We keep hearing the same thing from small factories and hospital stores: people spend half the day pushing carts. I want an autonomous mobile robot that goes in under a cart, takes it along and leaves it at the next stop, and we supply the cart too. Plan for 400 sets a year. The cart carries 150 kg, and staff must still be able to push it by hand. Its top can be 520 mm high at most. Without the cart gear, the robot should carry 100 kg on other top modules, which bolt down with four M10 screws at 394 x 622 mm.

It works indoors, in the dry, on ordinary floors with 5% ramps and door sills up to 15 mm. I want 1.5 m/s alone and 1.1 m/s with a full cart, and an emergency stop within 1 m on the level with that cart. A day is ten hours and 18 km, half of it with a full cart. The set has to fit 1 m doors and a goods lift that takes 1.2 m of length and 300 kg, load included. Navigation gets it within 8 mm of its spot. If the power dies the cart must stay attached, and someone with a hand tool must be able to free it. It has to pass ISO 3691-4.

Our 24 V charging stations touch the middle of the nose at 91 and 140 mm above the floor, with 20 A. Parking stations have two upright 10 mm pins, 510 mm apart, whose height we can still set. A parked cart should hold on to them and let go when the robot takes it. Factory cost should stay below €14,000 a set, and all tooling together below €80,000.

## Design

**Pull it or lift it**

The first choice is what happens to the cart's weight. I allow 25 kg for the cart, so lifting it means 175 kg on a robot whose deck needs to carry 100. Staff must push the cart by hand, so it needs casters anyway. I leave the weight on them and only pull.

I aim for 65 kg of robot, 25 kg of coupling module and 25 kg of cart. Loaded, that is 265 kg. A 5% ramp takes 265 x 9.81 x 0.05 = 130 N, and rolling drag at 1.5% another 39 N. With two driven wheels of 125 mm, 169 N x 0.0625 m / 2 is 5.3 N m each. A 200 W motor with a 16:1 planetary gearbox gives 6 N m continuously and 15 at peak, and 230 rpm at the wheel is 1.5 m/s.

**Keeping two wheels on the floor**

Two driven wheels near the middle turn the robot on the spot; four casters carry the corners. If all six were rigid, a sill under the casters would lift the driven wheels clear. Springing the casters instead would make grip depend on the load. So the casters are rigid, and each drive unit hangs on a trailing arm, 180 mm from pivot to axle.

A coil spring of 3 mm wire, 38 mm across, is compressed by 54 mm at about 2.67 N/mm, which is 144 N. It acts 254 mm from the pivot, so the wheel gets 144 x 254 / 180 = 203 N. The drive unit's own weight, about 55 N, brings that to 260 N. The wheel can rise 20 mm and drop 11.

The worst case is the whole loaded set on two bottomed wheels, 1.3 kN each. The wheel stands outboard of its pivot, so the outer pivot support is pushed up with about 1.3 kN, some 100 mm outside the battery bay. The 5 mm main plate can't take that alone: a strip as wide as the support would see over 450 MPa. A 3 mm bulkhead on edge, 90 mm deep, brings it to about 33 MPa.

Motor, brake and encoder lie in line with the wheel. The two units end 8 mm apart in the middle. Their arms hang lowest, to 27 mm above the floor; the battery bays stay at 50.

The deck's load goes down four 30 mm square posts. The M10 threads in their tops form the 394 x 622 pattern, and the caster stems screw into their feet.

**Four pins in a flat box**

The module has to fit between the deck and the cart's underside at 440 mm. Upright pins are the obvious coupling. Hidden below the guide caps at 401 mm and above the tray at 355, such a pin could be 46 mm long. Raised far enough to engage, it would keep only about 11 mm in its guide.

I use slanting pins, 12 mm thick, that slide through a swivel. A carriage pushes the heel outward by 87 mm, and the pin rises from 6 to 28 degrees as it comes out. Drawn in, it lies almost flat. One right- and left-handed Tr10x2 screw moves a pair. Its lead angle is about 4 degrees, so it holds without power, and a nut driver through a slot in the lid winds it back.

The front pins tow. At peak torque the wheels could pull 480 N, or 240 N a pin. With 94 mm from swivel to load, the pin sees 240 x 94 / 167 = 135 MPa, which hardened 42CrMo4 carries easily. The swivel takes that bending. A downward push on the pin's end, though, lifts its heel with nearly four times the force, so the carriages' cheeks run in an acetal rail, which holds them down and spares the lead screw.

The pockets have funnels 33 mm wide, which leave the pin 10.5 mm either way lengthwise. The rear slots are 28 mm wide, to take up the welded frame's error. A guide block stands 5 mm under each pocket and takes the cart's weight on a sill before a pin can. The rear pins also push two sprung hooks aside, which frees the parking pins.

**Cart, covers and the tooling budget**

The cart is welded from 30 x 30 x 2 mm tube. A quarter of 1,500 N in the middle of a 990 mm inner tube gives 47 MPa. The cart's casters swivel 383 mm from its middle. At 371 they would clear the robot's once the cart is locked, but side by side on the way in, and 8 mm off, casters that swing towards each other would overlap by nearly 9. The 12 mm more leave 3 for the welded frame's error.

A channel on each side ties the cart's legs together. Just above the feet it would brace them best, but there it would stand in the scan plane and hide the cart's flanks. So it starts at 232 mm, 22 above the gap the scanners look through. A 15 mm sill pushes back on a full cart's caster with about 440 N. Over the 182 mm from axle to channel that is 41 MPa in the leg, which it carries easily.

At 400 sets the €80,000 for tools decides the covers. I'd expect an injection mould for the top shell alone to use up most of it. Shell, skirts and end covers are therefore vacuum-formed ABS, which asks for draft, round edges and routed openings. Only the two identical corner guards, with screw bosses and button panels, are injection moulded. One skirt and one frame wall each serve both sides when turned half round.

The structure is laser-cut and folded steel, welded and powder coated. Posts and cart tubes are sawn; axles, hubs and pins are turned; carriages and bearing blocks are milled aluminium. The treads are rubber, moulded onto their hubs. Casters, gearmotors, scanners, controllers and battery are bought.

**Seeing, stopping and lasting the day**

Two safety scanners sit at opposite corners and look out through a 30 mm gap between the covers. A safety controller opens two contactors in series, and the spring-applied brakes close without power. I count on 250 N from the tyres, about half the load on them. Two depth cameras look ahead, and four ultrasonic sensors look out to the sides of the nose.

The devices draw 62 W, or 69 W at the pack, so ten hours take 690 Wh. Nine kilometres at 39 N and nine at 13 N, at 70% efficiency, add about 190 Wh. A 24 V, 40 Ah pack holds 960.

Power leads run along the right tray and signals along the left, tied to the trays' flanges. Motor leads rise in free loops that follow the suspension. The front cover and rear corner guard part at plugs.

**Putting it together**

The chassis is welded and coated first, then gets its casters. Each drive unit is built on the bench, pinned from outside and pressed up against its spring. Sensors, trays, battery, lights and covers follow. The top shell presses onto reclosable pads and pulls off by hand. The module's tray bolts to the posts, the lock drives go onto it as finished units, the pins follow, and the lid closes it.

**Check against the brief**

- Payloads: 150 kg on the cart and 100 kg on the deck, each on four casters rated at 100 kg; met by calculation. The M10 pattern is met.
- Hand pushing: missed. The cart rolls on its own casters, but it has no handle above its 470 mm frame. It needs a push bar at hand height, made to lift out because the cart's top may not exceed 520 mm. Its sockets, and where the bar stays while the robot has the cart, have to be worked out.
- Cart height: 470 mm, met. Length: 1,050 mm, met. Width with casters swung out: 927 mm, met.
- Lift: 265 kg loaded, from estimated masses; to be weighed.
- Speeds: the motors give 1.5 m/s, and the speed monitor limits the robot to 1.1 with a cart; met.
- Ramp: 5.3 of 6 N m, and 169 of about 250 N of grip, met.
- Sills: the drive wheels have 20 mm of travel and the arms clear a 15 mm sill by about 12. The full cart's 100 mm casters need momentum to roll over it, which is to be tested. From a standstill its two front ones ask for 880 N, against about 250 of grip: missed. Even 200 mm casters would ask for over 500, so the robot must back off and take a run; how it does so has to be worked out.
- Stop: 160 J against 250 N of grip and 39 N of drag is 0.55 m, plus reaction time; to be tested. Down a 5% ramp it is about 1 m before reaction time, and 1.55 m if the set first rolls free for 0.3 s. At 1.1 m/s the scanners' fields therefore reach 1.8 m ahead of the cart, on the level too.
- Day's work: 880 of 960 Wh on level floors with a new pack. That leaves only 8%, so it is to be tested; many ramps or an aged pack will need charging in between, or a second pack. The rear bay has room for its case, but the tray above leaves only 5 mm for its plugs. A second pack isn't in the model yet; how to fit it has to be worked out, and the choice made before release.
- Parking within 8 mm: lengthwise the funnels allow 10.5, which is enough only if the robot steers by the cart itself. If it steers by the station, a cart left 8 mm off the other way makes 16; the pins would miss and casters could touch. How it finds the cart has to be worked out. Sideways the pins must pull the cart in, to be tested. Until they have, casters of cart and robot that swing towards each other pass by only about 3 mm.
- Loss of power and freeing by hand: the screws hold the pins, and 87 / 2, or about 44 turns of the nut driver, draw a pair in; met.
- Charging: pads at 91 and 140 mm, wired for 20 A, met.
- Parking pins: open hooks clear them by 15 mm, or about 10 at the end of the cart's side play. That play also moves the cart itself by 2, so with the robot 8 mm off as well nothing is left. Letting go isn't assured: the levers need a longer stroke, which would help them hold on too. Holding on is to be tested: with the cart parked 8 mm to one side, one hook has only about 3 mm behind its pin.
- ISO 3691-4: to be assessed. The cart's legs stand in the scan plane. The nearest one hides about 12 degrees to the side of each scanner, enough for a person's leg half a metre away. That is the weak spot I'd raise first. What it means when the set turns, and how to cover it, has to be worked out.
- Cost and tooling: not costed, which must be done before release. Formed covers, laser-cut sheet, shared left and right pieces and bought casters serve both.

Several things hold up the release: above all the push bar, which the model that follows doesn't have, and what the cart's legs hide from the scanners, but also sills, finding the cart, the hooks' stroke, the pack and the costing.

design.py (build123d, millimetres) builds the pieces and their assembly, and ends with product, the parts list, where each made piece names the folder of its shop programs. Its other words: bodies: what moves as one, the first standing still; joins: how the copies of a body hold; joints: a tree, each at 0 in the pose drawn; stops: copies that meet at the end of a range; loops: pins that close a linkage; couples: gears, screws, belts and cables; followers: pushed along until they touch; rolls: how it runs on the floor; springs: their two ends; order: each copy with the way it comes from, and how far; show: about six seconds of the product at work; along: threaded on before the wire is fixed; carries: the load of its use; yearly: how many are made in a year; spec: the ratings, loads, sizes and flows of such a product; drives: what moves each axis; tools: tool points with their payload; harnesses: wires and cables with their ends, holds and runs, cut to length. Part 1 of 5:

FILE: design.py
"""Autonomous mobile robot with a cart coupling module, under its tube cart. It faces -y; +x is its left side."""
import functools
import math

from build123d import *


# Running gear
WHEEL_D, WHEEL_W, TRACK, AXLE_Y = 125, 32, 445, 38
AXLE_Z = WHEEL_D / 2
CASTER_X, CASTER_Y, CASTER_TRAIL, CASTER_YAWS = 197, 305, 32, (4, 20, -33, 0)  # their swivel circles clear those of the cart's casters
HUB_D, HUB_DISH_D, HUB_DISH_IN, HUB_DISH_OUT = 105, 88, 11, 3
ARM_X, ARM_T, ARM_LENGTH, ARM_RISE, ARM_EYE, ARM_TOP, ARM_DROOP, ARM_BUMP = 180, 10, 180, 5.5, 18, 36, 3.5, 6.4
PIVOT_Y, PIVOT_Z = AXLE_Y - ARM_LENGTH, AXLE_Z + ARM_RISE
PIVOT_D, PIVOT_LENGTH, PIVOT_THREAD, PIVOT_HEAD = 12, 80, 16, (18, 9)  # shoulder screw ISO 7379
BOSS_L, BOSS_SEAT, BOSS_SPIGOT, TUBE_D, TUBE_BORE, TUBE_LENGTH, BUSH_FLANGE, PIVOT_FLOAT = 30, 5, 14, 22, 14, 66, 1, 1
GEARBOX_D, GEARBOX_L, MOTOR_L, BRAKE_L, ENCODER_L, GEARBOX_PILOT, GEARBOX_PCD, DRIVE_RATIO = 62, 60, 86, 15, 15, 40, 52, 16
AXLE_D, AXLE_L, STUB_D, STUB_L, COLLAR_D, COLLAR_L = 17, 49, 14, 26, 21, 2.5
BEARING_D, BEARING_W, SPACER_D, SPACER_BORE, SPACER_L, HUB_SHIM = 35, 10, 22, 17.1, 10, (24, 17.1, 1.5)  # bearing 6003, support washer DIN 988
SHAFT_PLAY, PILOT_PLAY, RUNNING_PLAY, PRESS, LEAD_IN, END_THREAD = 0.03, 0.05, 0.06, 0.02, 0.5, 16
HOUSING_D, HOUSING_FLANGE, HOUSING_FLANGE_T, HOUSING_SUNK, HOUSING_L = 42, 64, 6, 4, 2 * BEARING_W + SPACER_L
KEY_W, KEY_L, KEY_DEPTH, KEY_ROOM = 5, 14, 3, 2.3  # DIN 6885 A
KEY_SEATS = [(-15, STUB_D), (40, AXLE_D)]
SPRING_X, SPRING_Y, SEAT_Z, SEAT_SIZE, SEAT_T, SEAT_SLOT = 157, 112, 76, 46, 6, (16, 12, 1.5)
SPRING_D, SPRING_WIRE, SPRING_COILS, SPRING_FREE = 38, 3, 7, 120  # 260 N on a wheel, 200 at full droop, 370 at full bump
BUMPER_D, BUMPER_H, DROOP_GAP, BUMP_GAP, SPRING_POST_D, SPRING_GUIDE_D = 20, 6, 15.7, 29.2, 10, 26

# Chassis
SHEET, THIN = 3, 2
PLATE_X, PLATE_Y, PLATE_Z, PLATE_T = 224, 380, 148, 5
PLATE_TOP = PLATE_Z + PLATE_T
FLOOR_Z, BAY_X = 50, 97
FRONT_BAY, REAR_BAY = (-PLATE_Y, -12), (84, PLATE_Y)
BAY_PLATES_Y = (-303.5, -16.5, 89.5, 376.5)
BULKHEAD_Y, HANGER_X = 170, BAY_X + BOSS_L + TUBE_LENGTH + 2 * BUSH_FLANGE + PIVOT_FLOAT
HANGER_T, HANGER_TENON, TENON_PLAY = 5, 24, 0.2
WALL_X, WALL_Y, WALL_TOP, WALL_CORNER, WALL_SHORT = 222, 378, 236, 44, 58
WALL_SCREW_Z, WING_SCREWS, WING_Z, WALL_NOTCH = 224, (79, 95), 212, (11, 208)
SIDE_TIES, END_TIES = (-260, -180, -60, 20, 140, 220), (-105, -60, 60)
POST, POST_X, POST_Y, POST_TOP, POST_THREAD, POST_RELIEF = 30, 197, 311, 352, 26, (14, 182)
TAB_W, TAB_H, TAB_HOLE, TAB_T = 30, 20, 11, 5

# Covers
SHELL_X, SHELL_Y, SHELL_R, SHELL_WALL, SHELL_DRAFT = 257, 431, 18, 2.8, 1.5
FLARE_X, FLARE_Y, BULGE_X, BULGE_Y, BULGE_R, BLEND_R = 60, 180, 233, 389, 57, 300
RIM_Z, SHOULDER_Z, DECK_Z = 210, 313, 349
PLINTH_X, PLINTH_Y, PLINTH_SLOPE, COVE_R = 229, 398, 15, 17
DECK_OPENINGS, OPENING_R = [(140, -266, 50, 40), (160, -128, 32, 58)], 2.5
SHELL_PLAY, SHELL_PAD = 2.5, (28, 16, 2.5)  # play round each post for the welded frame's error; a knocked shell meets the posts before the scanners
CAMERA_X, CAMERA_Z, WINDOW_L, WINDOW_H = 26, 276, 47, 19
RECESS_L, RECESS_H, RECESS_Y = 128, 32, 428.5
COVER_WALL, COVER_DRAFT, COVER_EDGE_R, LEDGE_Z, ARCH_Z, ARCH_R = 3, 3, 7, 180, 143, 70
SKIRT_X, SKIRT_DEPTH, SKIRT_ENDS, SKIRT_APRON = 255, 29, (-335, 378), (-178, 200)
END_Y, END_DEPTH, END_ENDS, NOSE_X, REAR_FLOOR_Z = 428, 44, (-218, 179), 101, 58
WHEEL_NOTCH, WHEEL_NOTCH_DEPTH = 2 * AXLE_Y + WHEEL_D + 12, 17
COVER_SCREWS_X, COVER_SCREW_Z, COVER_BRACKET_H = (120, 146), 162, 17.5
SKIRT_BLOCK_Y, SKIRT_BLOCK, SKIRT_SCREW_X = 154, (48, 24, 15), 215
GUARD_X, GUARD_Y, GUARD_R, GUARD_TOP, GUARD_DRAFT, GUARD_SCREWS = -END_ENDS[0], SKIRT_ENDS[1], 33, 185, 1.5, [(226, 391), (237, 404)]
POD, POD_W, POD_PITCH, POD_HOLE, POD_SPOT, BAND_Z, BAND_H = (213, 369), 54, 25, 16.2, 22, 197, 28
POD_WINDOW = (46, 28, 6)
SIDE_BAND, END_BAND, SIDE_FEED, END_FEED = (-308, 328), (-152, 172), 260, 140
BAND_SCREW = ((END_BAND[1] - END_BAND[0]) / 2 - 18, 3)
BAND_SPACER, END_STRIP = (6, 3.2, 3.5), (-160, 136)
PAD_W, PAD_H, PAD_T, PAD_R, PADS_Z, PAD_SCREW_X = 32, 27, 12, 3, (91, 140), 30
CARRIER, CARRIER_POCKET, PAD_THREAD, PAD_PLAY, PAD_GAP = (76, 86, 12), 8.5, 8, 0.2, 0.5
LUG_WAY, PAD_FIXINGS, PAD_WASHER_T = (12, 4), [(-10, 9.5), (10, -9.5)], 1.2
SONAR_Y, SONAR_Z, SONAR_PITCH, SONAR_TURN, SONAR_D, SONAR_OUT, SONAR_EDGE = -372, 85, 26, 18, 16, 14, 11
SONAR_SCREW_Z, SONAR_L, SONAR_LEAD_HOLE, SONAR_BLOCK, BAY_WINDOW = 27, 10, 11, (20, (-11, 14), 46, 4), (-324, 76, 20)

# Sensors and electrics
SCAN_INSET, SCAN_FOOT, SCAN_LIFT = 5, 74, 26
SCAN_X, SCAN_Y, SCAN_Z, SCAN_BACK, SCAN_W, SCAN_H = BULGE_X - SCAN_INSET, BULGE_Y - SCAN_INSET, 154, 55, 102, 152
SCAN_SCREWS, SCAN_SOCKET, SCAN_DATA = [(a, z) for a in (-21, 21) for z in (245, 290)], (-8, 268), (-5, 290)
CAMERA_BACK, CAMERA_SCREWS, CAMERA_BRACKET_X = 399, 18, 30
BATTERY, BATTERY_Y, BATTERY_SOCKET, BATTERY_DATA = (176, 280, 130), -160, (-55, -235), (68, -45)
BATTERY_TOP = FLOOR_Z + SHEET + BATTERY[2]
STRAP_W, STRAP_SCREW, STRAP_PAD, TOP_FOAM, SIDE_FOAM = 40, 157, 3, 4, 8
TRAY_IN, TRAY_OUT, TRAY_LIFT, DRIVE_TRAY_LIFT = 100, 214, 12, 35
TRAY_TOP, DRIVE_TRAY_TOP = PLATE_TOP + TRAY_LIFT + THIN, PLATE_TOP + DRIVE_TRAY_LIFT + THIN
TRAY_MID = 159
POWER_TRAY, POWER_FLANGE, POWER_FEET = (-215, 270), 275, [(-x, y) for x in (120, 202) for y in (-206, 260)]
COMPUTER_TRAY, COMPUTER_FLANGE, COMPUTER_FEET = (-232, 270), 250, [(x, y) for x in (120, 202) for y in (-223, 260)]
DRIVE_TRAY, DRIVE_TRAY_X, DRIVE_FEET = (66, 368), 96, [(x * s, y) for s in (-1, 1) for x, y in ((82, 75), (112, 352))]
RAIL_H, RAIL_LONG, RAIL_SHORT, RAIL_Y = 7.5, 460, 130, 35  # EN 60715, 35 x 7.5
DEVICE_W, DEVICE_H, END_STOP, END_STOPS_Y = 88, 72, (5, 48, 35), (-182.5, 258)
TRIM_L, TRIM_WALL, TIE_BAR = 480, 1, 8
RAIL_DEVICES = {  # copy: place along the rail, width
    "Main breaker-1": (-171, 18), "Charge breaker-1": (-153, 18), "Charge relay-1": (-126, 36), "Fuse terminal-1": (-105, 6), "Fuse terminal-2": (-99, 6),
    "Power relay-1": (-78, 36), "Terminal block-1": (-46, 28), "Terminal block-2": (-18, 28), "Control breaker-1": (5, 18), "Converter-1": (42, 54),
    "Brake terminal-1": (72, 6), "Contactor-1": (98, 45), "Contactor-2": (148, 45), "Precharge resistor-1": (176.5, 12), "Brake relay-1": (205, 45),
    "Socket relay-1": (238.5, 22), "Fuse terminal-3": (252.5, 6)}
SAFETY_Y, SAFETY_W = 312, 90
CONTROLLER_Y, CONTROLLER, CONTROLLER_HOLES = 142, (140, 140, 28), (152, 110)
RESISTOR_Y, RESISTOR, RESISTOR_HOLES = 229, (110, 26, 24), (122, 14)
SPEED_TIE = (0, 178)
COMPUTER_Y, COMPUTER, COMPUTER_HOLES = -150, (106, 112, 50), (50, 124)
ROUTER_Y, ROUTER, ROUTER_HOLES = 212, (83, 74, 28), (50, 86)
BOARD_Y, BOARD, BOARD_T, BOARD_LIFT = 40, (96, 140), 1.6, 10
BOARD_HOLES = [(x, y) for x in (-43, 43) for y in (-65, 0, 65)]
SPEAKER_AT, SPEAKER_HOLES, SWITCH_AT, SWITCH_HOLES = (140, -264), 42, (-140, -256), 44
SHELF_Z, SHELF_SCREWS, DECK_SOCKETS = 331, (-230, -110), [(160, -142), (160, -114), (140, -266)]  # the third, Ethernet, serves other top modules
PLATE_TIES, DRIVE_TIES = [(-50, -1, 90), (50, -1, 90)], [(-45, 255, 90), (20, 255, 90), (82, 295, 0)]

# Coupling module
MODULE_Y, MODULE_Z = 398, POST_TOP + SHEET
FLANK_X, FLANK_L, FLANK_ANGLE = 229, 48, 41
LID_X, LID_NECK, LID_STEP, LID_FOOT, LID_EAVE, LID_TOP = 217, 132, 335, 358, 378, 424
LID_SCREWS_Y, LID_HOLE_Z = (-150, 150), 406
BOX_W, BOX_D, BOX_H, BOX_Z, BOX_T = 158, 66, 56, 389, 1.5
BOX_TAB_T, BOX_SCREWS = 4, [(s * (BOX_W / 2 - BOX_T - TAB_HOLE), BOX_Z + 8) for s in (1, -1)]
STOP_X, RESET_X, BUTTON_HOLE = -40, 35, 22.3  # IEC 60947-5-1, 22 mm
RELEASE_AT = (-BOX_W / 2, -10, -46)  # the brake release, in the button box's right cheek
LOCK_Y, LOCK_ANGLE, LOCK_D, LOCK_L, LOCK_HEEL, TIP_R = 365, 28, 12, 125, 6, 5
LOCK_STROKE, LOCK_AXIS_Z, LOCK_RISE, LEAD, HEEL_HOLE = 87, 20, 12, 2, 6.1
FORK_X, FORK_Y, CARRIAGE_L, CARRIAGE_Y, CARRIAGE_Z = 6.5, 13, 40, (39, 87), (-17, 15)
HEEL_X = LOCK_STROKE + FORK_X
SWIVEL_X = HEEL_X + LOCK_RISE / math.tan(math.radians(LOCK_ANGLE))
SWIVEL_D, SWIVEL_L, SWIVEL_BLOCK, SWIVEL_FOOT, SWIVEL_SCREW_Y = 20, 32, (26, 58, 46), 7, 22.5
HEEL_RAIL_L, HEEL_RAIL_Y, HEEL_RAIL_H, HEEL_GROOVE, HEEL_PLAY = 202, (-27.5, -7.5), 45, 7, 0.25
HEEL_RAIL_SCREWS = [(x, -21) for x in (-85, 0, 85)]
ROD_Y, SCREW_Y, ROD_D, ROD_L, ROD_SEAT, BUSH_D, BUSH_L = 50, 73, 10, 270, 8.3, 12, 20
NUT_D, NUT_L, NUT_FLANGE, NUT_PCD, NUT_GROOVE, NUT_SEAT, NUT_COUNTERBORE = 14, 20, (28, 16, 5), 21, (18, 6), 22, (6, 4)
GEAR_MODULE, PINION_TEETH, WHEEL_TEETH, GEAR_W, GEAR_HUB_D, GEAR_HUB_L, GEAR_BORE, BACKLASH = 1, 30, 34, 6, 16, 8, 6, 0.1
LOCK_MOTOR_Y = SCREW_Y + GEAR_MODULE * (PINION_TEETH + WHEEL_TEETH) / 2
BLOCK_X, BLOCK_T, BLOCK_H, BLOCK_START, LOCK_MOTOR_PCD = LOCK_STROKE + CARRIAGE_L, 12, 35, 34, 26
END_BLOCK_SCREWS, DRIVE_BLOCK_SCREWS, SCREW_BEARING, SHAFT_HOLE, HEEL_PIN_D = (39.5, 89), (39.5, 128), (19, 6), 14, 6  # bearing 626
DOWEL_D, DOWEL_L, BLOCK_DOWEL_Y, SWIVEL_DOWELS = 4, 10, 59, [(7.5, 0), (-7.5, 0)]
HAND_HEX, HAND_HEX_L, HAND_SLOT = 5, 12, (11, 10)
FLAG, FLAG_HEAD, FLAG_THREAD, LIMIT_GAP = (CARRIAGE_L / 2 - FORK_X, CARRIAGE_Y[1], -12), 2.2, 7, 1
LIMITS_X, LIMIT_Y, LIMIT_HOLES = (19, -108), FLAG[1] + FLAG_HEAD + LIMIT_GAP, (10, 22)  # "open" on the left carriage, "locked" on the right one
LOCK_BOARD, LOCK_BOARD_HOLES = (90, 110), [(x, y) for x in (-40, 40) for y in (-50, 50)]
MODULE_TIES = [(0, -105, 0), (0, -180, 0), (70, -212, 90), (-70, -212, 90), (190, -255, 0), (-190, -255, 0), (0, 105, 0), (0, 180, 0), (70, 212, 90)]
LID_TIE_Y = -325
GUIDE_X, GUIDE_Y, GUIDE, GUIDE_FOOT, GUIDE_R, CAP_T = 207, -367, (20, 56, 38), (14, 7), 6, 8
GUIDE_SCREWS_Y, CAP_SCREWS_Y, CAP_LIP, CAP_HOLE = (-20, 0, 20), (-17, 17), 0.5, 10
GUIDE_TUNNEL, CART_SENSOR_L, CART_SENSOR_SUNK = (10, 22), 30, 5  # so deep, the sensor stays in its magnet's main field over the cart's play

# Cart
CART_W, CART_L, CART_H, CART_Y, TUBE, TUBE_WALL, TUBE_R = 810, 1050, 470, 7, 30, 2, 3
CART_UNDER = CART_H - TUBE
INNER_X, LEG_X, LEG_Y = 243, (CART_W - TUBE) / 2, 353
FOOT, FOOT_X, FOOT_Y, FOOT_Z, FOOT_HOLES = (72, 100, 8), 383, 347, 129, (50, 76)  # so far out, the casters pass the robot's with the cart 8 off
CART_WHEEL_D, CART_WHEEL_W, CART_TRAIL = 100, 32, 30
CART_YAWS = (12, 3, -15, 0)
CHANNEL_Z, CHANNEL_H, CHANNEL_D = 275, 86, 26  # above the gap the scanners look through
POCKET, POCKET_Z, POCKET_SLOT, POCKET_SCREWS_Y = (38, 58, 50), 406, (13, 39), (-17, 17)
INSERT_R, INSERT_THREAD, FUNNEL, SIDE_PLAY, REAR_SLOT = 4, 15, (33, 17), 2, 28
MAGNET_D, MAGNET_T, MAGNET_X, MAGNET_THREAD = 12, 3, 6, 12
VENT_D, SIDE_VENTS = 4, (-LEG_Y, 0, LEG_Y)
POCKET_X = INNER_X - (TUBE + POCKET[0]) / 2
TIP_X = HEEL_X + TIP_R + Vector(LOCK_L - TIP_R, TIP_R - LOCK_D / 2).rotate(Axis.Z, LOCK_ANGLE).X
HOOK_X, HOOK_Y, HOOK_Z, HOOK_T, HOOK_SWING, HOOK_GROOVES = 221, 408, 431, 4, 15, [(10, 10), (22, 6)]
HOOK_SPRING_Y, HOOK_FLANGE_X, HOOK_FLANGE_Y, HOOK_BUSH = 389, 250, (381, 415), (9.92, 6.2, 15)
HOOK_STOP_ARM, HOOK_STOP_D, HOOK_STOP_L, HOOK_LUG = 16, 5, 24, (19, 8)
BARB_ARM, BARB_DEPTH, BARB_UNDERCUT, BARB_RAMP = 105, 9, 2, 18  # for dock pins of 10, 510 apart
HOOK_OVER, PEG_T, PEG_W, PEG_L, PEG_AHEAD, PEG_PROUD = 2.5, 16, 20, 21, 2.5, 0.3
PEG_RAMP, PEG_RAMP_ANGLE, PEG_SCREW_PITCH = 8, 30, 8
PEG_HOLES = [(PEG_RAMP / 2, s * PEG_SCREW_PITCH / 2) for s in (-1, 1)]
PEG = (TIP_X + PEG_T / 2 - HOOK_X, LOCK_Y - PEG_AHEAD - HOOK_Y)
HOOK_SPRING_D, HOOK_SPRING_WIRE, HOOK_SPRING_COILS, HOOK_SPRING_FREE = 8, 1, 10, 34
GUSSET_X, GUSSET_Y, GUSSET_CORNER, GUSSET_SCREWS = 169, 397, (199, 469), [(212, 470), (193, 488), (179, 496)]

CLEAR = {3: 3.4, 4: 4.5, 5: 5.5, 6: 6.6, 8: 9, 10: 11}  # ISO 273, medium
CLINCH = {4: 5.4, 5: 6.4, 6: 8.7}  # holes for self-clinching nuts
CUT = Mode.SUBTRACT
UP, DOWN, LEFT, RIGHT, FRONT, BACK = (0, 0, 1), (0, 0, -1), (1, 0, 0), (-1, 0, 0), (0, -1, 0), (0, 1, 0)
SIDES = (1, -1)


# ---------------------------------------------------------------- features

def outline(corners):
    """A flat shape through corners (x, y) or (x, y, radius)."""
    with BuildSketch(mode=Mode.PRIVATE) as shape:
        Polygon(*[c[:2] for c in corners], align=None)
        for x, y, radius in (c for c in corners if len(c) == 3):
            fillet(shape.vertices().sort_by_distance((x, y, 0))[0], radius)
    return shape.sketch


def folded(line, t):
    """The section of a bent sheet: line is one face, the metal lies to its left, the inside radius is t."""
    points = [Vector(*p) for p in line]
    ways = [(b - a).normalized() for a, b in zip(points, points[1:])]
    near, far = [], []
    for point, a, b in zip(points, ways[:1] + ways, ways + ways[-1:]):
        other = point + Vector(0, 0, t).cross(a + b) / (1 + a.dot(b))
        turn = a.cross(b).Z
        near.append((point.X, point.Y, 2 * t if turn > 0 else t) if turn else (point.X, point.Y))
        far.append((other.X, other.Y, t if turn > 0 else 2 * t) if turn else (other.X, other.Y))
    return outline(near + far[::-1])


def block(xs, ys, zs, radius=0, mode=Mode.ADD):
    """A pad or pocket between limits, with its upright edges rounded."""
    corners = [(xs[0], ys[0]), (xs[1], ys[0]), (xs[1], ys[1]), (xs[0], ys[1])]
    extrude(Plane.XY.offset(zs[0]) * outline([(*c, radius) if radius else c for c in corners]), zs[1] - zs[0], mode=mode)


def rounds(d, points, start, end, plane=Plane.XY, mode=Mode.ADD):
    """Round bosses at points of a plane, from start to end along its normal."""
    with Locations(*[plane.location * Pos(*p, (start + end) / 2) for p in points]):
        Cylinder(d / 2, abs(end - start), mode=mode)


def holes(d, points, start, end, plane=Plane.XY):
    rounds(d, points, start, end, plane, CUT)


def seats(d, points, mouth, floor, plane):
    """Holes with a lead-in chamfer at the mouth."""
    way = math.copysign(1, floor - mouth)
    holes(d, points, mouth, floor, plane)
    with Locations(*[plane.location * Pos(*p, mouth + way * LEAD_IN / 2) for p in points]):
        Cone(*(d / 2 + LEAD_IN, d / 2)[::int(way)], LEAD_IN, mode=CUT)


def tie_bridges(places, depth):
    """Pairs of slots for cable ties; a place is (x, y, turn), and the bundle runs along y before the turn."""
    with BuildSketch(mode=Mode.PRIVATE) as slots:
        with Locations(*[Pos(x, y) * Rot(0, 0, turn) * Pos(s * 5, 0) for x, y, turn in places for s in SIDES]):
            SlotOverall(10, max(4, abs(depth)), rotation=90)
    extrude(slots.sketch, -depth, mode=CUT)


def turned(profile, mode=Mode.ADD):
    """A profile of (radius, z) or (radius, z, fillet), revolved about z."""
    revolve(Plane.XZ * outline(profile), Axis.Z, mode=mode)


def about(size, middle=0):
    return middle - size / 2, middle + size / 2


def four(dx, dy, x=0, y=0):
    """The corners of a dx by dy pattern: front left, front right, rear left, rear right."""
    return [(x + sx * dx / 2, y + sy * dy / 2) for sy in (-1, 1) for sx in SIDES]


def bolt_circle(pcd, x=0, y=0):
    return four(pcd / math.sqrt(2), pcd / math.sqrt(2), x, y)


def facing(point, axis, across=None):
    """The place whose z points along axis."""
    return Plane(origin=point, z_dir=axis, x_dir=across).location


CENTRE = [(0, 0)]
HALF_TURN = Rot(0, 0, 180)
SCANNER = Pos(SCAN_X, -SCAN_Y, 0) * Rot(0, 0, 45)
POD_FACE = Plane(origin=(*POD, BAND_Z), x_dir=(-1, 1, 0), z_dir=(1, 1, 0))
POD_HOLES = [(-POD_PITCH / 2, 0), (POD_PITCH / 2, 0)]


# ---------------------------------------------------------------- covers

def shell_plan(inset):
    """The shell's rim: straight sides that flare out round the two scanners."""
    def tangent(x, y, side):
        return math.tan(math.atan2(-BULGE_Y - y, BULGE_X - x) + side * math.asin(BULGE_R / math.hypot(BULGE_X - x, BULGE_Y + y)))
    front, side = tangent(FLARE_X, -SHELL_Y, -1), tangent(SHELL_X, -FLARE_Y, 1)
    x = (SHELL_Y - FLARE_Y + front * FLARE_X - side * SHELL_X) / (front - side)
    half = [(FLARE_X, -SHELL_Y, BLEND_R), (x, front * (x - FLARE_X) - SHELL_Y, BULGE_R), (SHELL_X, -FLARE_Y, BLEND_R), (SHELL_X, SHELL_Y, SHELL_R)]
    with BuildSketch(mode=Mode.PRIVATE) as plan:
        add(outline(half + [(-x, -y, r) for x, y, r in half]))
        if inset:
            offset(amount=-inset)
    return plan.sketch


@functools.cache
def shell_body(inset, past=0):
    """All that lies within the shell's outer face (inset 0) or inner face, carried on past the rim."""
    plan = shell_plan(inset - past * math.tan(math.radians(SHELL_DRAFT)))
    step = inset * math.tan(math.radians(45 - PLINTH_SLOPE / 2))
    with BuildPart(mode=Mode.PRIVATE) as body:
        extrude(Plane.XY.offset(RIM_Z - past) * plan, SHOULDER_Z - inset - RIM_Z + past, taper=SHELL_DRAFT)
        fillet(body.edges().group_by(Axis.Z)[-1], 7 - inset)
        with BuildSketch(Plane.XY.offset(SHOULDER_Z - inset)):
            RectangleRounded(2 * (PLINTH_X - step), 2 * (PLINTH_Y - step), 20 - step)
        extrude(amount=DECK_Z - SHOULDER_Z, taper=PLINTH_SLOPE)
        fillet(body.edges().group_by(Axis.Z)[-1], 6 - inset)
        shoulder = body.faces().filter_by(Plane.XY).sort_by(Axis.Z)[1]
        fillet(shoulder.inner_wires()[0].edges(), COVE_R + inset)
    return body.part


POST_OPENINGS = [(x, y, POST + 2 * SHELL_PLAY, POST + 2 * SHELL_PLAY) for x, y in four(2 * POST_X, 2 * POST_Y)]


def make_top_shell():
    with BuildPart() as shell:
        add(shell_body(0))
        add(shell_body(SHELL_WALL, 10), mode=CUT)
        with BuildSketch(Plane.XY.offset(DECK_Z)):
            for x, y, width, length in POST_OPENINGS + DECK_OPENINGS:
                with Locations((x, y)):
                    RectangleRounded(width, length, OPENING_R)
        extrude(amount=-2 * SHELL_WALL, mode=CUT)
        with BuildSketch(Plane.XZ.offset(SHELL_Y + 2)):
            with Locations([(s * CAMERA_X, CAMERA_Z) for s in SIDES]):
                SlotOverall(WINDOW_L, WINDOW_H)
        extrude(amount=-10, mode=CUT)
        with BuildSketch(Plane.XZ.offset(RECESS_Y)):
            with Locations((0, CAMERA_Z)):
                SlotOverall(RECESS_L, RECESS_H)
        extrude(amount=SHELL_WALL, mode=CUT)
    return shell.part


@functools.cache
def cover_body(ends, apron, floor, depth, inset, past=0):
    """A lower cover's form, face up: a bar with an apron between two wheel arches. Its ends run on, and are trimmed."""
    start, end = ends[0] - 25, ends[1] + 25
    with BuildPart(mode=Mode.PRIVATE) as body:
        with BuildSketch(Plane.XY.offset(-past)):
            add(outline([(start, LEDGE_Z), (start, ARCH_Z), (apron[0], ARCH_Z, ARCH_R), (apron[0], floor, 13),
                         (apron[1], floor, 13), (apron[1], ARCH_Z, ARCH_R), (end, ARCH_Z), (end, LEDGE_Z)]))
            if inset:
                offset(amount=past * math.tan(math.radians(COVER_DRAFT)) - inset, kind=Kind.INTERSECTION)
        extrude(amount=depth - inset + past, taper=COVER_DRAFT)
        fillet(body.edges().group_by(Axis.Z)[-1].filter_by_position(Axis.X, *ends), COVER_EDGE_R - inset)
    return body.part


def cover(ends, apron, floor, depth):
    with BuildPart(mode=Mode.PRIVATE) as skin:
        add(cover_body(ends, apron, floor, depth, 0))
        add(cover_body(ends, apron, floor, depth, COVER_WALL, 10), mode=CUT)
        block(ends, (0, RIM_Z), (-1, depth + 1), mode=Mode.INTERSECT)
    return skin.part


SKIRT_FORM = (SKIRT_ENDS, SKIRT_APRON, FLOOR_Z, SKIRT_DEPTH)
FRONT_FORM = (END_ENDS, (-NOSE_X, NOSE_X), FLOOR_Z, END_DEPTH)
REAR_FORM = (END_ENDS, (-NOSE_X, NOSE_X), REAR_FLOOR_Z, END_DEPTH)
COVER_HOLES = [(s * x, COVER_SCREW_Z) for s in SIDES for x in COVER_SCREWS_X]
PAD_HOLES = [(s * PAD_SCREW_X, z) for s in SIDES for z in PADS_Z]


def make_side_skirt():
    with BuildPart() as skirt:
        add(cover(*SKIRT_FORM))
        block(about(WHEEL_NOTCH), about(20, FLOOR_Z), (0, WHEEL_NOTCH_DEPTH), mode=CUT)  # clears the drive wheel on either side
    return skirt.part


def make_front_cover():
    with BuildPart() as front:
        add(cover(*FRONT_FORM))
        holes(CLEAR[6], COVER_HOLES, END_DEPTH - 4, END_DEPTH)
        holes(CLEAR[3], PAD_HOLES, END_DEPTH - 4, END_DEPTH)
        for z in PADS_Z:
            block(about(PAD_W + 2 * PAD_GAP), about(PAD_H + 2 * PAD_GAP, z), (END_DEPTH - 4, END_DEPTH), PAD_R + PAD_GAP, CUT)
    return front.part


def make_rear_cover():
    with BuildPart() as rear:
        add(cover(*REAR_FORM))
        holes(CLEAR[6], COVER_HOLES, END_DEPTH - 4, END_DEPTH)
    return rear.part


def make_skirt_block():
    length, width, height = SKIRT_BLOCK
    outer = SKIRT_X - COVER_WALL - SKIRT_SCREW_X
    with BuildPart() as lug:
        block((outer - length, outer), about(width), (0, height))
        holes(CLEAR[5], CENTRE, 0, height)
    return lug.part


@functools.cache
def guard_body():
    """The corner guard's outer form, before it is cored out."""
    with BuildPart(mode=Mode.PRIVATE) as body:
        with BuildSketch(Plane.XY.offset(ARCH_Z)):
            add(outline([(SKIRT_X, GUARD_Y), (SKIRT_X, END_Y, GUARD_R), (GUARD_X, END_Y), (183, 404, 10), (183, WALL_Y - 4, 4),
                         (WALL_X - 2, WALL_Y - 41, 4), (234, 346, 10)]))
        extrude(amount=GUARD_TOP - ARCH_Z, taper=GUARD_DRAFT)
        fillet(body.edges().group_by(Axis.Z)[-1], 2.5)
    return body.part


def make_corner_guard():
    """A bumper between two covers, with a panel for two buttons or sockets above it."""
    under, x, y = GUARD_TOP - COVER_WALL, SKIRT_X - COVER_WALL, END_Y - COVER_WALL
    with BuildPart() as guard:
        add(guard_body())
        with BuildSketch(Plane.XY.offset(ARCH_Z)):
            Polygon((170, 330), (x + 20, 330), (x + 20, GUARD_Y + 2), (x, GUARD_Y + 2), (x, y), (GUARD_X + 2, y), (GUARD_X + 2, y + 20), (170, y + 20), align=None)
            fillet(vertices().sort_by_distance((x, y, 0))[0], GUARD_R - COVER_WALL)
        extrude(amount=under - ARCH_Z, taper=GUARD_DRAFT, mode=CUT)
        with Locations([(*p, PLATE_TOP) for p in GUARD_SCREWS]):  # screw bosses
            Cone(4.2, 4.5, under - PLATE_TOP, align=(Align.CENTER, Align.CENTER, Align.MIN))
            Cone(1.75, 1.45, under - PLATE_TOP, align=(Align.CENTER, Align.CENTER, Align.MIN), mode=CUT)
        with BuildSketch(Plane.XY.offset(GUARD_TOP)):
            with Locations(Pos(*POD) * Rot(0, 0, 45) * Pos(-COVER_WALL / 2, 0)):
                Rectangle(COVER_WALL + 1, POD_W)
        extrude(amount=BAND_Z + BAND_H / 2 - GUARD_TOP, taper=1)
        holes(POD_HOLE, POD_HOLES, -COVER_WALL, 0, POD_FACE)
        for start in (0, -2 * COVER_WALL):
            holes(POD_SPOT, POD_HOLES, start, start + COVER_WALL, POD_FACE)
    return guard.part


def make_diffuser(span, lip):
    """An opal profile over the LED strip; its lip carries the light out over the cover's ledge."""
    top, low, wall = BAND_H / 2, LEDGE_Z + 0.8 - BAND_Z, 1.5
    with BuildPart(mode=Mode.PRIVATE) as diffuser:
        with BuildSketch(Plane.YZ):
            add(outline([(top + 2, 0), (top + 2, wall), (9, wall, 0.8), (9, 5, 2.3), (low + wall, 5, 4), (low + wall, lip), (low, lip),
                         (low, 5 - wall, 4 + wall), (9 - wall, 5 - wall, 0.8), (9 - wall, 0, 2.3)]))
        extrude(amount=(span[1] - span[0]) / 2, both=True)
    return diffuser.part


def make_side_diffuser():
    return make_diffuser(SIDE_BAND, 22)


def make_end_diffuser():
    with BuildPart() as diffuser:
        add(make_diffuser(END_BAND, 34))
        holes(CLEAR[3], [BAND_SCREW], 0, 6)
    return diffuser.part


def make_charging_pad():
    with BuildPart() as pad:
        block(about(PAD_W), about(PAD_H), (0, PAD_T), PAD_R)
        holes(5, CENTRE, 0, PAD_THREAD)
        holes(3, PAD_FIXINGS, 0, PAD_THREAD)
    return pad.part


PAD_FIXING_HOLES = [(x, z + y) for z in PADS_Z for x, y in PAD_FIXINGS]


def make_pad_carrier():
    """Two grooves in its back let the cable lugs lie on the copper itself."""
    width, height, thick = CARRIER
    with BuildPart() as carrier:
        block(about(width), about(height, sum(PADS_Z) / 2), (-thick, 0))
        for z in PADS_Z:
            block(about(PAD_W + 2 * PAD_PLAY), about(PAD_H + 2 * PAD_PLAY, z), (-CARRIER_POCKET, 0), PAD_R + PAD_PLAY, CUT)
        with BuildSketch(Plane.XY.offset(-thick)):
            for z in PADS_Z:
                SlotCenterPoint((-width / 2, z), (0, z), LUG_WAY[0])
        extrude(amount=LUG_WAY[1], mode=CUT)
        holes(CLEAR[3], PAD_FIXING_HOLES, -thick, 0)
        holes(3, PAD_HOLES, -thick, 0)
    return carrier.part


SONAR_FACE = Plane(origin=(SONAR_OUT, 0, 0), x_dir=Vector(BACK).rotate(Axis.Z, -SONAR_TURN), z_dir=Vector(LEFT).rotate(Axis.Z, -SONAR_TURN))
SONAR_HOLES = [(0, s * SONAR_PITCH / 2) for s in SIDES]
SONAR_SCREWS = [(0, s * SONAR_SCREW_Z) for s in SIDES]


def make_sonar_holder():
    """Its rear corner is bevelled, and stays 5 outside the caster's sweep."""
    height, across, body, foot = SONAR_BLOCK
    with BuildPart() as holder:
        block((0, height), across, about(body))
        split(bisect_by=SONAR_FACE, keep=Keep.BOTTOM)
        split(bisect_by=Plane(SONAR_FACE.origin, z_dir=SONAR_FACE.x_dir).offset(SONAR_EDGE), keep=Keep.BOTTOM)
        block((0, foot), across, about(2 * SONAR_SCREW_Z + 9))
        seats(SONAR_D + 2 * PILOT_PLAY, SONAR_HOLES, 0, -SONAR_L, SONAR_FACE)
        holes(SONAR_LEAD_HOLE, SONAR_HOLES, -2 * SONAR_L, 0, SONAR_FACE)
        holes(CLEAR[3], SONAR_SCREWS, 0, foot, Plane.YZ)
    return holder.part


# ---------------------------------------------------------------- chassis

SKIRT_SCREWS = four(2 * SKIRT_SCREW_X, 2 * SKIRT_BLOCK_Y)
STRAP_SCREWS = [(x, BATTERY_Y + y) for x, y in four(20, 2 * STRAP_SCREW)]
SPEAKER_SCREWS, SWITCH_SCREWS = four(SPEAKER_HOLES, SPEAKER_HOLES, *SPEAKER_AT), four(SWITCH_HOLES, SWITCH_HOLES, *SWITCH_AT)


def make_main_plate():
    """Its round lobes shield the scanners from below; its tongues carry the corner guards."""
    with BuildPart() as plate:
        with BuildSketch():
            Rectangle(2 * PLATE_X, 2 * PLATE_Y)
            for s in SIDES:
                with Locations((s * SCAN_X, -s * SCAN_Y)):
                    Circle(SCAN_W / 2 + 1)
                inner, outer = (Vector(*p) * s for p in GUARD_SCREWS)
                SlotCenterPoint(inner * 2 - outer, outer, 20)
            for y, width, length in ((BATTERY_Y, 182, 283), (233, 182, 283), (AXLE_Y, 136, 44), (-350, 170, 36)):
                with Locations((0, y)):
                    RectangleRounded(width, length, 4, mode=CUT)
        extrude(amount=PLATE_T)
        holes(CLEAR[10], four(2 * CASTER_X, 2 * CASTER_Y), 0, PLATE_T)
        holes(CLEAR[8], [(s * SPRING_X, SPRING_Y) for s in SIDES], 0, PLATE_T)
        holes(CLEAR[4], [(s * x, s * y) for s in SIDES for x, y in GUARD_SCREWS], 0, PLATE_T)
        holes(42, [SPEAKER_AT, SWITCH_AT], 0, PLATE_T)
        for s in SIDES:
            block(about(HANGER_T + TENON_PLAY, s * (HANGER_X + HANGER_T / 2)), about(HANGER_TENON + TENON_PLAY, PIVOT_Y), (0, PLATE_T), mode=CUT)
        tie_bridges(PLATE_TIES, -PLATE_T)
        holes(5, POWER_FEET + COMPUTER_FEET + DRIVE_FEET + SKIRT_SCREWS + STRAP_SCREWS, 0, PLATE_T)
        holes(4, SPEAKER_SCREWS + SWITCH_SCREWS, 0, PLATE_T)
    return plate.part


def bay(span):
    section = folded([(-BAY_X, PLATE_Z), (-BAY_X, FLOOR_Z), (BAY_X, FLOOR_Z), (BAY_X, PLATE_Z)], SHEET)
    extrude(Plane.XZ.offset(-span[1]) * section, span[1] - span[0])


def make_front_bay():
    with BuildPart() as tub:
        bay(FRONT_BAY)
        with BuildSketch(Plane.YZ):
            with Locations(BAY_WINDOW[:2]):
                RectangleRounded(BAY_WINDOW[2], BAY_WINDOW[2], 1.5)
            with Locations((SONAR_Y + 6, SONAR_Z)):
                RectangleRounded(16, 40, 5)
        extrude(amount=BAY_X, both=True, mode=CUT)
        holes(3, [(SONAR_Y + y, SONAR_Z + z) for y, z in SONAR_SCREWS], -BAY_X, BAY_X, Plane.YZ)
        holes(BOSS_SPIGOT, [(PIVOT_Y, PIVOT_Z)], -BAY_X, BAY_X, Plane.YZ)
    return tub.part


def make_rear_bay():
    with BuildPart() as tub:
        bay(REAR_BAY)
    return tub.part


def make_bay_plate():
    half, low = BAY_X - SHEET, FLOOR_Z + SHEET
    with BuildPart() as plate:
        extrude(Plane.XZ * outline([(-half, PLATE_Z), (-half, low, 4), (half, low, 4), (half, PLATE_Z)]), SHEET / 2, both=True)
    return plate.part


def make_bulkhead():
    with BuildPart() as plate:
        extrude(Plane.XZ * outline([(BAY_X, PLATE_Z), (BAY_X, FLOOR_Z + 8), (WALL_X, FLOOR_Z + 8, 10), (WALL_X, PLATE_Z)]), SHEET / 2, both=True)
    return plate.part


def make_pivot_hanger():
    """Its tenon places it in the main plate for welding."""
    front, top, half = -BULKHEAD_Y + SHEET / 2 - PIVOT_Y, PLATE_Z - PIVOT_Z, HANGER_TENON / 2
    tenon = [(half, top), (half, top + PLATE_T - 1, 1), (-half, top + PLATE_T - 1, 1), (-half, top)]
    with BuildPart() as hanger:
        extrude(Plane.YZ * outline([(front, top), (front, -16, 5), (16, -16, 14), (40, top), *tenon]), HANGER_T / 2, both=True)
        holes(PIVOT_D, CENTRE, -HANGER_T, HANGER_T, Plane.YZ)
    return hanger.part


def make_pivot_boss():
    """Its spigot places it in the bay's wall. The pivot pin's shoulder enters its seat and is drawn against the floor of that."""
    with BuildPart() as boss:
        rounds(BOSS_SPIGOT - 2 * PILOT_PLAY, CENTRE, -SHEET, 0)
        rounds(TUBE_D, CENTRE, 0, BOSS_L)
        ends = boss.edges().filter_by(GeomType.CIRCLE).group_by(Axis.Z)
        chamfer(ends[0] + ends[-1], LEAD_IN)
        holes(10, CENTRE, -SHEET, BOSS_L)
        seats(PIVOT_D, CENTRE, BOSS_L, BOSS_L - BOSS_SEAT, Plane.XY)
    return boss.part


def make_frame_wall():
    """The left and rear wall; turned half round, the right and front one."""
    line = [(WALL_X, WALL_SHORT - WALL_Y), (WALL_X, WALL_Y - WALL_CORNER), (WALL_X - WALL_CORNER, WALL_Y), (WALL_SHORT - WALL_X, WALL_Y)]
    side, end = Plane.YZ.offset(WALL_X - SHEET), Plane.XZ.offset(-WALL_Y)
    with BuildPart() as wall:
        extrude(Plane.XY.offset(PLATE_TOP) * folded(line, SHEET), WALL_TOP - PLATE_TOP)
        holes(CLEAR[5], [(y, WALL_SCREW_Z) for y in (*SHELF_SCREWS, *(d - WALL_Y for d in WING_SCREWS))], 0, SHEET, side)
        holes(CLEAR[5], [(d - WALL_X, WALL_SCREW_Z) for d in WING_SCREWS], 0, SHEET, end)
        holes(CLINCH[5], [(s * CAMERA_BRACKET_X, WALL_SCREW_Z) for s in SIDES], 0, SHEET, end)
        holes(3, [(sum(END_BAND) / 2 - BAND_SCREW[0], BAND_Z + BAND_SCREW[1])], 0, SHEET, end)
        for plane, ties, feed in ((side, SIDE_TIES, SIDE_FEED), (end, END_TIES, END_FEED)):
            with BuildSketch(plane):
                with Locations([(u, WALL_TOP - 8) for u in ties]):
                    SlotOverall(14, 4)
                with Locations((feed, BAND_Z)):
                    Circle(5.5)
            extrude(amount=SHEET, mode=CUT)
        with BuildSketch(POD_FACE):
            RectangleRounded(*POD_WINDOW)
        extrude(amount=-25, mode=CUT)
        for x, y in (line[0], line[-1]):  # room for the scanners' housings
            block(about(2 * WALL_NOTCH[0], x), about(2 * WALL_NOTCH[0], y), (WALL_NOTCH[1], WALL_TOP), mode=CUT)
    return wall.part


def make_load_post():
    """Below the deck one corner is milled off, to make room for a scanner's bracket."""
    height, half, (leg, length) = POST_TOP - PLATE_TOP, POST / 2, POST_RELIEF
    with BuildPart() as post:
        block(about(POST), about(POST), (0, height), 1)
        extrude(outline([(half - leg, -half), (half, -half), (half, leg - half)]), length, dir=UP, mode=CUT)
        holes(10, CENTRE, height - POST_THREAD, height)
        holes(10, [(CASTER_X - POST_X, POST_Y - CASTER_Y)], 0, POST_THREAD)
    return post.part


@functools.cache
def tapped_tab(t):
    """A tab with a thread as wide as the tab is thick."""
    with BuildPart() as tab:
        extrude(outline([(-TAB_W / 2, 0), (TAB_W / 2, 0), (TAB_W / 2, TAB_H, 4), (-TAB_W / 2, TAB_H, 4)]), -t)
        holes(t, [(0, TAB_HOLE)], -t, 0)
    return tab.part


def make_weld_tab():
    return tapped_tab(TAB_T)


def make_box_tab():
    return tapped_tab(BOX_TAB_T)


def make_cover_bracket():
    reach, half = END_Y - COVER_WALL - WALL_Y, (COVER_SCREWS_X[1] - COVER_SCREWS_X[0]) / 2
    with BuildPart() as bracket:
        extrude(folded([(29, 0), (29, reach), (-29, reach), (-29, 0)], SHEET), COVER_BRACKET_H / 2, both=True)
        holes(CLINCH[6], [(s * half, 0) for s in SIDES], -reach, SHEET - reach, Plane.XZ)
    return bracket.part


def make_scanner_bracket():
    """Drawn behind a scanner that looks along -y; its wings lie on the insides of two walls."""
    tip = (SCANNER.inverse() * Pos(WALL_X - SHEET, WING_SCREWS[1] + 10 - WALL_Y, 0)).position
    half = tip.X - (tip.Y - SCAN_BACK)
    with BuildPart() as bracket:
        extrude(Plane.XY.offset(PLATE_TOP) * folded([(-tip.X, tip.Y), (-half, SCAN_BACK), (half, SCAN_BACK), (tip.X, tip.Y)], SHEET), SCAN_H - 4)
        for s in SIDES:
            block(sorted((s * SCAN_FOOT / 2, s * SCAN_W)), (0, 2 * SCAN_BACK), (PLATE_TOP, WING_Z), mode=CUT)
        holes(CLEAR[5], SCAN_SCREWS, -SCAN_BACK - SHEET, -SCAN_BACK, Plane.XZ)
        holes(20, [SCAN_SOCKET], -SCAN_BACK - SHEET, -SCAN_BACK, Plane.XZ)
        holes(14, [SCAN_DATA], -SCAN_BACK - SHEET, -SCAN_BACK, Plane.XZ)
        for place in WING_PLACES:
            holes(CLINCH[5], CENTRE, -8, 0, Plane(SCANNER.inverse() * place))
    return bracket.part


WING_PLACES = [facing((WALL_X, d - WALL_Y, WALL_SCREW_Z), LEFT) for d in WING_SCREWS] + [facing((WALL_X - d, -WALL_Y, WALL_SCREW_Z), FRONT) for d in WING_SCREWS]
CAMERA_HOLES = [(s * CAMERA_X + d * CAMERA_SCREWS, CAMERA_Z) for s in SIDES for d in SIDES]


def make_camera_bracket():
    back = THIN - CAMERA_BACK
    with BuildPart() as bracket:
        extrude(Plane.YZ * folded([(-WALL_Y, 214), (-WALL_Y, 250), (back, 250), (back, CAMERA_Z + 16)], THIN), 54, both=True)
        holes(CLEAR[5], [(s * CAMERA_BRACKET_X, WALL_SCREW_Z) for s in SIDES], WALL_Y, WALL_Y + THIN, Plane.XZ)
        holes(CLEAR[3], CAMERA_HOLES, -back, CAMERA_BACK, Plane.XZ)
        holes(17, [(s * CAMERA_X, CAMERA_Z) for s in SIDES], -back, CAMERA_BACK, Plane.XZ)
    return bracket.part


def make_socket_shelf():
    wall = WALL_X - SHEET
    with BuildPart() as shelf:
        extrude(Plane.XZ.offset(95) * folded([(wall, WALL_SCREW_Z - 10), (wall, SHELF_Z), (122, SHELF_Z)], SHEET), 190)
        block((170, wall + 10), (-295, -245), (RIM_Z, DECK_Z), 6, CUT)
        with BuildSketch(Plane.YZ.offset(wall)):
            with Locations((sum(SHELF_SCREWS) / 2, 278)):
                RectangleRounded(96, 72, 8)
        extrude(amount=-SHEET, mode=CUT)
        holes(CLINCH[5], [(y, WALL_SCREW_Z) for y in SHELF_SCREWS], wall - SHEET, wall, Plane.YZ)
        holes(POD_HOLE, DECK_SOCKETS, SHELF_Z - SHEET, SHELF_Z)
    return shelf.part


def make_battery_strap():
    top, half, toe = BATTERY_TOP + STRAP_PAD - PLATE_TOP, BATTERY[1] / 2 + 3, STRAP_SCREW + 9
    with BuildPart() as strap:
        extrude(Plane.YZ * folded([(-toe, 0), (-half, 0), (-half, top), (half, top), (half, 0), (toe, 0)], THIN), STRAP_W / 2, both=True)
        holes(CLEAR[5], [(x, y - BATTERY_Y) for x, y in STRAP_SCREWS], 0, THIN)
    return strap.part


def side_tray(side, span, top):
    """A shelf with a tall inner flange, whose windows leave a bar to tie the harness to."""
    line = [(side * TRAY_IN, top), (side * TRAY_IN, TRAY_TOP - THIN), (side * TRAY_OUT, TRAY_TOP - THIN)]
    extrude(Plane.XZ.offset(-span[1]) * folded(line[::side], THIN), span[1] - span[0])
    pitch = (span[1] - span[0] - 12) / 4
    for k in range(4):
        y0, y1 = span[0] + 12 + k * pitch, span[0] + (k + 1) * pitch
        window = outline([(y0, TRAY_TOP + 14, 6), (y1, TRAY_TOP + 14, 6), (y1, top - TIE_BAR, 6), (y0, top - TIE_BAR, 6)])
        extrude(Plane.YZ.offset(side * TRAY_IN) * window, 2 * THIN, both=True, mode=CUT)


LONG_RAIL_SCREWS = [(-TRAY_MID, RAIL_Y + s * (RAIL_LONG / 2 - 9)) for s in (-1, 0, 1)]
SHORT_RAIL_SCREWS = [(s * (RAIL_SHORT / 2 - 9), SAFETY_Y) for s in (-1, 0, 1)]
COMPUTER_SCREWS, ROUTER_SCREWS = four(*COMPUTER_HOLES, TRAY_MID, COMPUTER_Y), four(*ROUTER_HOLES, TRAY_MID, ROUTER_Y)
CONTROLLER_SCREWS = four(*CONTROLLER_HOLES, 0, CONTROLLER_Y) + four(*RESISTOR_HOLES, 0, RESISTOR_Y)
BOARD_POSTS = [(TRAY_MID + x, BOARD_Y + y) for x, y in BOARD_HOLES]

def make_power_tray():
    with BuildPart() as tray:
        side_tray(-1, POWER_TRAY, POWER_FLANGE)
        holes(CLEAR[5], POWER_FEET, TRAY_TOP - THIN, TRAY_TOP)
        holes(CLINCH[4], LONG_RAIL_SCREWS, TRAY_TOP - THIN, TRAY_TOP)
    return tray.part


def make_computer_tray():
    with BuildPart() as tray:
        side_tray(1, COMPUTER_TRAY, COMPUTER_FLANGE)
        holes(CLEAR[5], COMPUTER_FEET, TRAY_TOP - THIN, TRAY_TOP)
        holes(CLINCH[4], COMPUTER_SCREWS + ROUTER_SCREWS, TRAY_TOP - THIN, TRAY_TOP)
        holes(4.2, BOARD_POSTS, TRAY_TOP - THIN, TRAY_TOP)
    return tray.part


def make_drive_tray():
    """It bridges the bay for a second battery."""
    start, end = DRIVE_TRAY
    half = [(DRIVE_TRAY_X, start, 5), (DRIVE_TRAY_X, end - 32, 5), (124, end - 32, 5), (124, end, 5)]
    with BuildPart() as tray:
        extrude(outline(half + [(-x, y, r) for x, y, r in half[::-1]]), -THIN)
        holes(CLEAR[5], DRIVE_FEET, -THIN, 0)
        tie_bridges(DRIVE_TIES, THIN)
        holes(CLINCH[4], CONTROLLER_SCREWS + SHORT_RAIL_SCREWS, -THIN, 0)
    return tray.part


# ---------------------------------------------------------------- drive unit: z runs outward along the axle

def make_swing_arm():
    """Drawn about the axle, x rearward and y up."""
    tail, seat = SPRING_Y - AXLE_Y + SEAT_SIZE / 2 + 4, SEAT_Z - AXLE_Z
    with BuildPart() as arm:
        with BuildSketch():
            add(outline([(-ARM_LENGTH - ARM_EYE, ARM_RISE + ARM_EYE, 16), (-ARM_LENGTH - ARM_EYE, ARM_RISE - 16, 16), (22, -38, 34),
                         (50, seat - 9, 12), (tail, seat - 9, 4), (tail, ARM_TOP, 4), (-ARM_TOP, ARM_TOP, 60)]))
        extrude(amount=ARM_T)
        holes(GEARBOX_PILOT, CENTRE, 0, ARM_T)
        holes(CLEAR[5], bolt_circle(GEARBOX_PCD), 0, ARM_T)
        holes(TUBE_D + 0.2, [(-ARM_LENGTH, ARM_RISE)], 0, ARM_T)
    return arm.part


def make_pivot_tube():
    with BuildPart() as tube:
        rounds(TUBE_D, CENTRE, *about(TUBE_LENGTH))
        holes(TUBE_BORE, CENTRE, *about(TUBE_LENGTH))
        chamfer(tube.edges().filter_by(GeomType.CIRCLE), LEAD_IN)
    return tube.part


def make_spring_seat():
    with BuildPart() as seat:
        with BuildSketch():
            RectangleRounded(SEAT_SIZE, SEAT_SIZE, 2)
            with Locations((0, SEAT_SLOT[2])):
                SlotOverall(*SEAT_SLOT[:2], rotation=90, mode=CUT)
        extrude(amount=SEAT_T)
    return seat.part


POST_FOOT_Z, POST_SHOULDER_Z = SEAT_Z - DROOP_GAP - BUMPER_H, SEAT_Z + SEAT_T + BUMP_GAP + BUMPER_H
SPRING_FITTED = PLATE_Z - SEAT_Z - SEAT_T


def make_spring_post():
    shoulder, length = POST_SHOULDER_Z - POST_FOOT_Z, PLATE_Z - POST_FOOT_Z
    with BuildPart() as post:
        rounds(SPRING_POST_D, CENTRE, 0, shoulder)
        rounds(SPRING_GUIDE_D, CENTRE, shoulder, length)
        ends = post.edges().filter_by(GeomType.CIRCLE).group_by(Axis.Z)
        chamfer(ends[0] + ends[-1], LEAD_IN)
        holes(6, CENTRE, 0, END_THREAD)
        holes(8, CENTRE, length - END_THREAD, length)
    return post.part


@functools.cache
def ring(outer, bore, length):
    with BuildPart() as sleeve:
        rounds(outer, CENTRE, 0, length)
        holes(bore, CENTRE, 0, length)
    return sleeve.part


def make_drive_spring():
    return ring(SPRING_D, SPRING_D - 2 * SPRING_WIRE, SPRING_FITTED)


def make_bearing_housing():
    """Its inner bearing lies partly within the arm, and its outer one in the wheel's dish."""
    flange = (HOUSING_SUNK, HOUSING_SUNK + HOUSING_FLANGE_T)
    with BuildPart() as housing:
        rounds(GEARBOX_PILOT - PILOT_PLAY, CENTRE, -COLLAR_L, HOUSING_SUNK)
        rounds(HOUSING_FLANGE, CENTRE, *flange)
        rounds(HOUSING_D, CENTRE, flange[1], HOUSING_L)
        holes(BEARING_D - 4, CENTRE, 0, HOUSING_L)
        holes(BEARING_D - PRESS, CENTRE, -COLLAR_L, BEARING_W)
        holes(BEARING_D - PRESS, CENTRE, HOUSING_L - BEARING_W, HOUSING_L)
        ends = housing.edges().filter_by(GeomType.CIRCLE).group_by(Axis.Z)
        chamfer(ends[0] + ends[-1], LEAD_IN)
        holes(CLEAR[5], bolt_circle(GEARBOX_PCD), *flange)
    return housing.part


def make_axle():
    with BuildPart() as axle:
        rounds(STUB_D - SHAFT_PLAY, CENTRE, -STUB_L, -COLLAR_L)
        rounds(COLLAR_D, CENTRE, -COLLAR_L, 0)
        rounds(AXLE_D + PRESS / 2, CENTRE, 0, HOUSING_L)
        rounds(AXLE_D - SHAFT_PLAY, CENTRE, HOUSING_L, AXLE_L)
        ends = axle.edges().filter_by(GeomType.CIRCLE).group_by(Axis.Z)
        chamfer(ends[0] + ends[-1], LEAD_IN)
        for z, d in KEY_SEATS:
            with BuildSketch(Plane.YZ.offset(d / 2 - KEY_DEPTH)):
                with Locations((0, z)):
                    SlotOverall(KEY_L, KEY_W, rotation=90)
            extrude(amount=KEY_W, mode=CUT)
        holes(6, CENTRE, AXLE_L - END_THREAD, AXLE_L)
    return axle.part


def make_axle_spacer():
    return ring(SPACER_D, SPACER_BORE, SPACER_L)


def make_wheel_hub():
    with BuildPart() as hub:
        rounds(HUB_D, CENTRE, *about(WHEEL_W))
        holes(HUB_DISH_D, CENTRE, -WHEEL_W / 2, HUB_DISH_IN - WHEEL_W / 2)
        holes(HUB_DISH_D, CENTRE, WHEEL_W / 2 - HUB_DISH_OUT, WHEEL_W / 2)
        holes(AXLE_D, CENTRE, *about(WHEEL_W))
        chamfer(hub.edges().filter_by(GeomType.CIRCLE).group_by(SortBy.RADIUS)[0], LEAD_IN)
        block((0, AXLE_D / 2 + KEY_ROOM), about(KEY_W), about(WHEEL_W), mode=CUT)
    return hub.part


def make_tread():
    with BuildPart() as tread:
        turned([(HUB_D / 2, -WHEEL_W / 2), (WHEEL_D / 2, -WHEEL_W / 2, 4), (WHEEL_D / 2, WHEEL_W / 2, 4), (HUB_D / 2, WHEEL_W / 2)])
    return tread.part
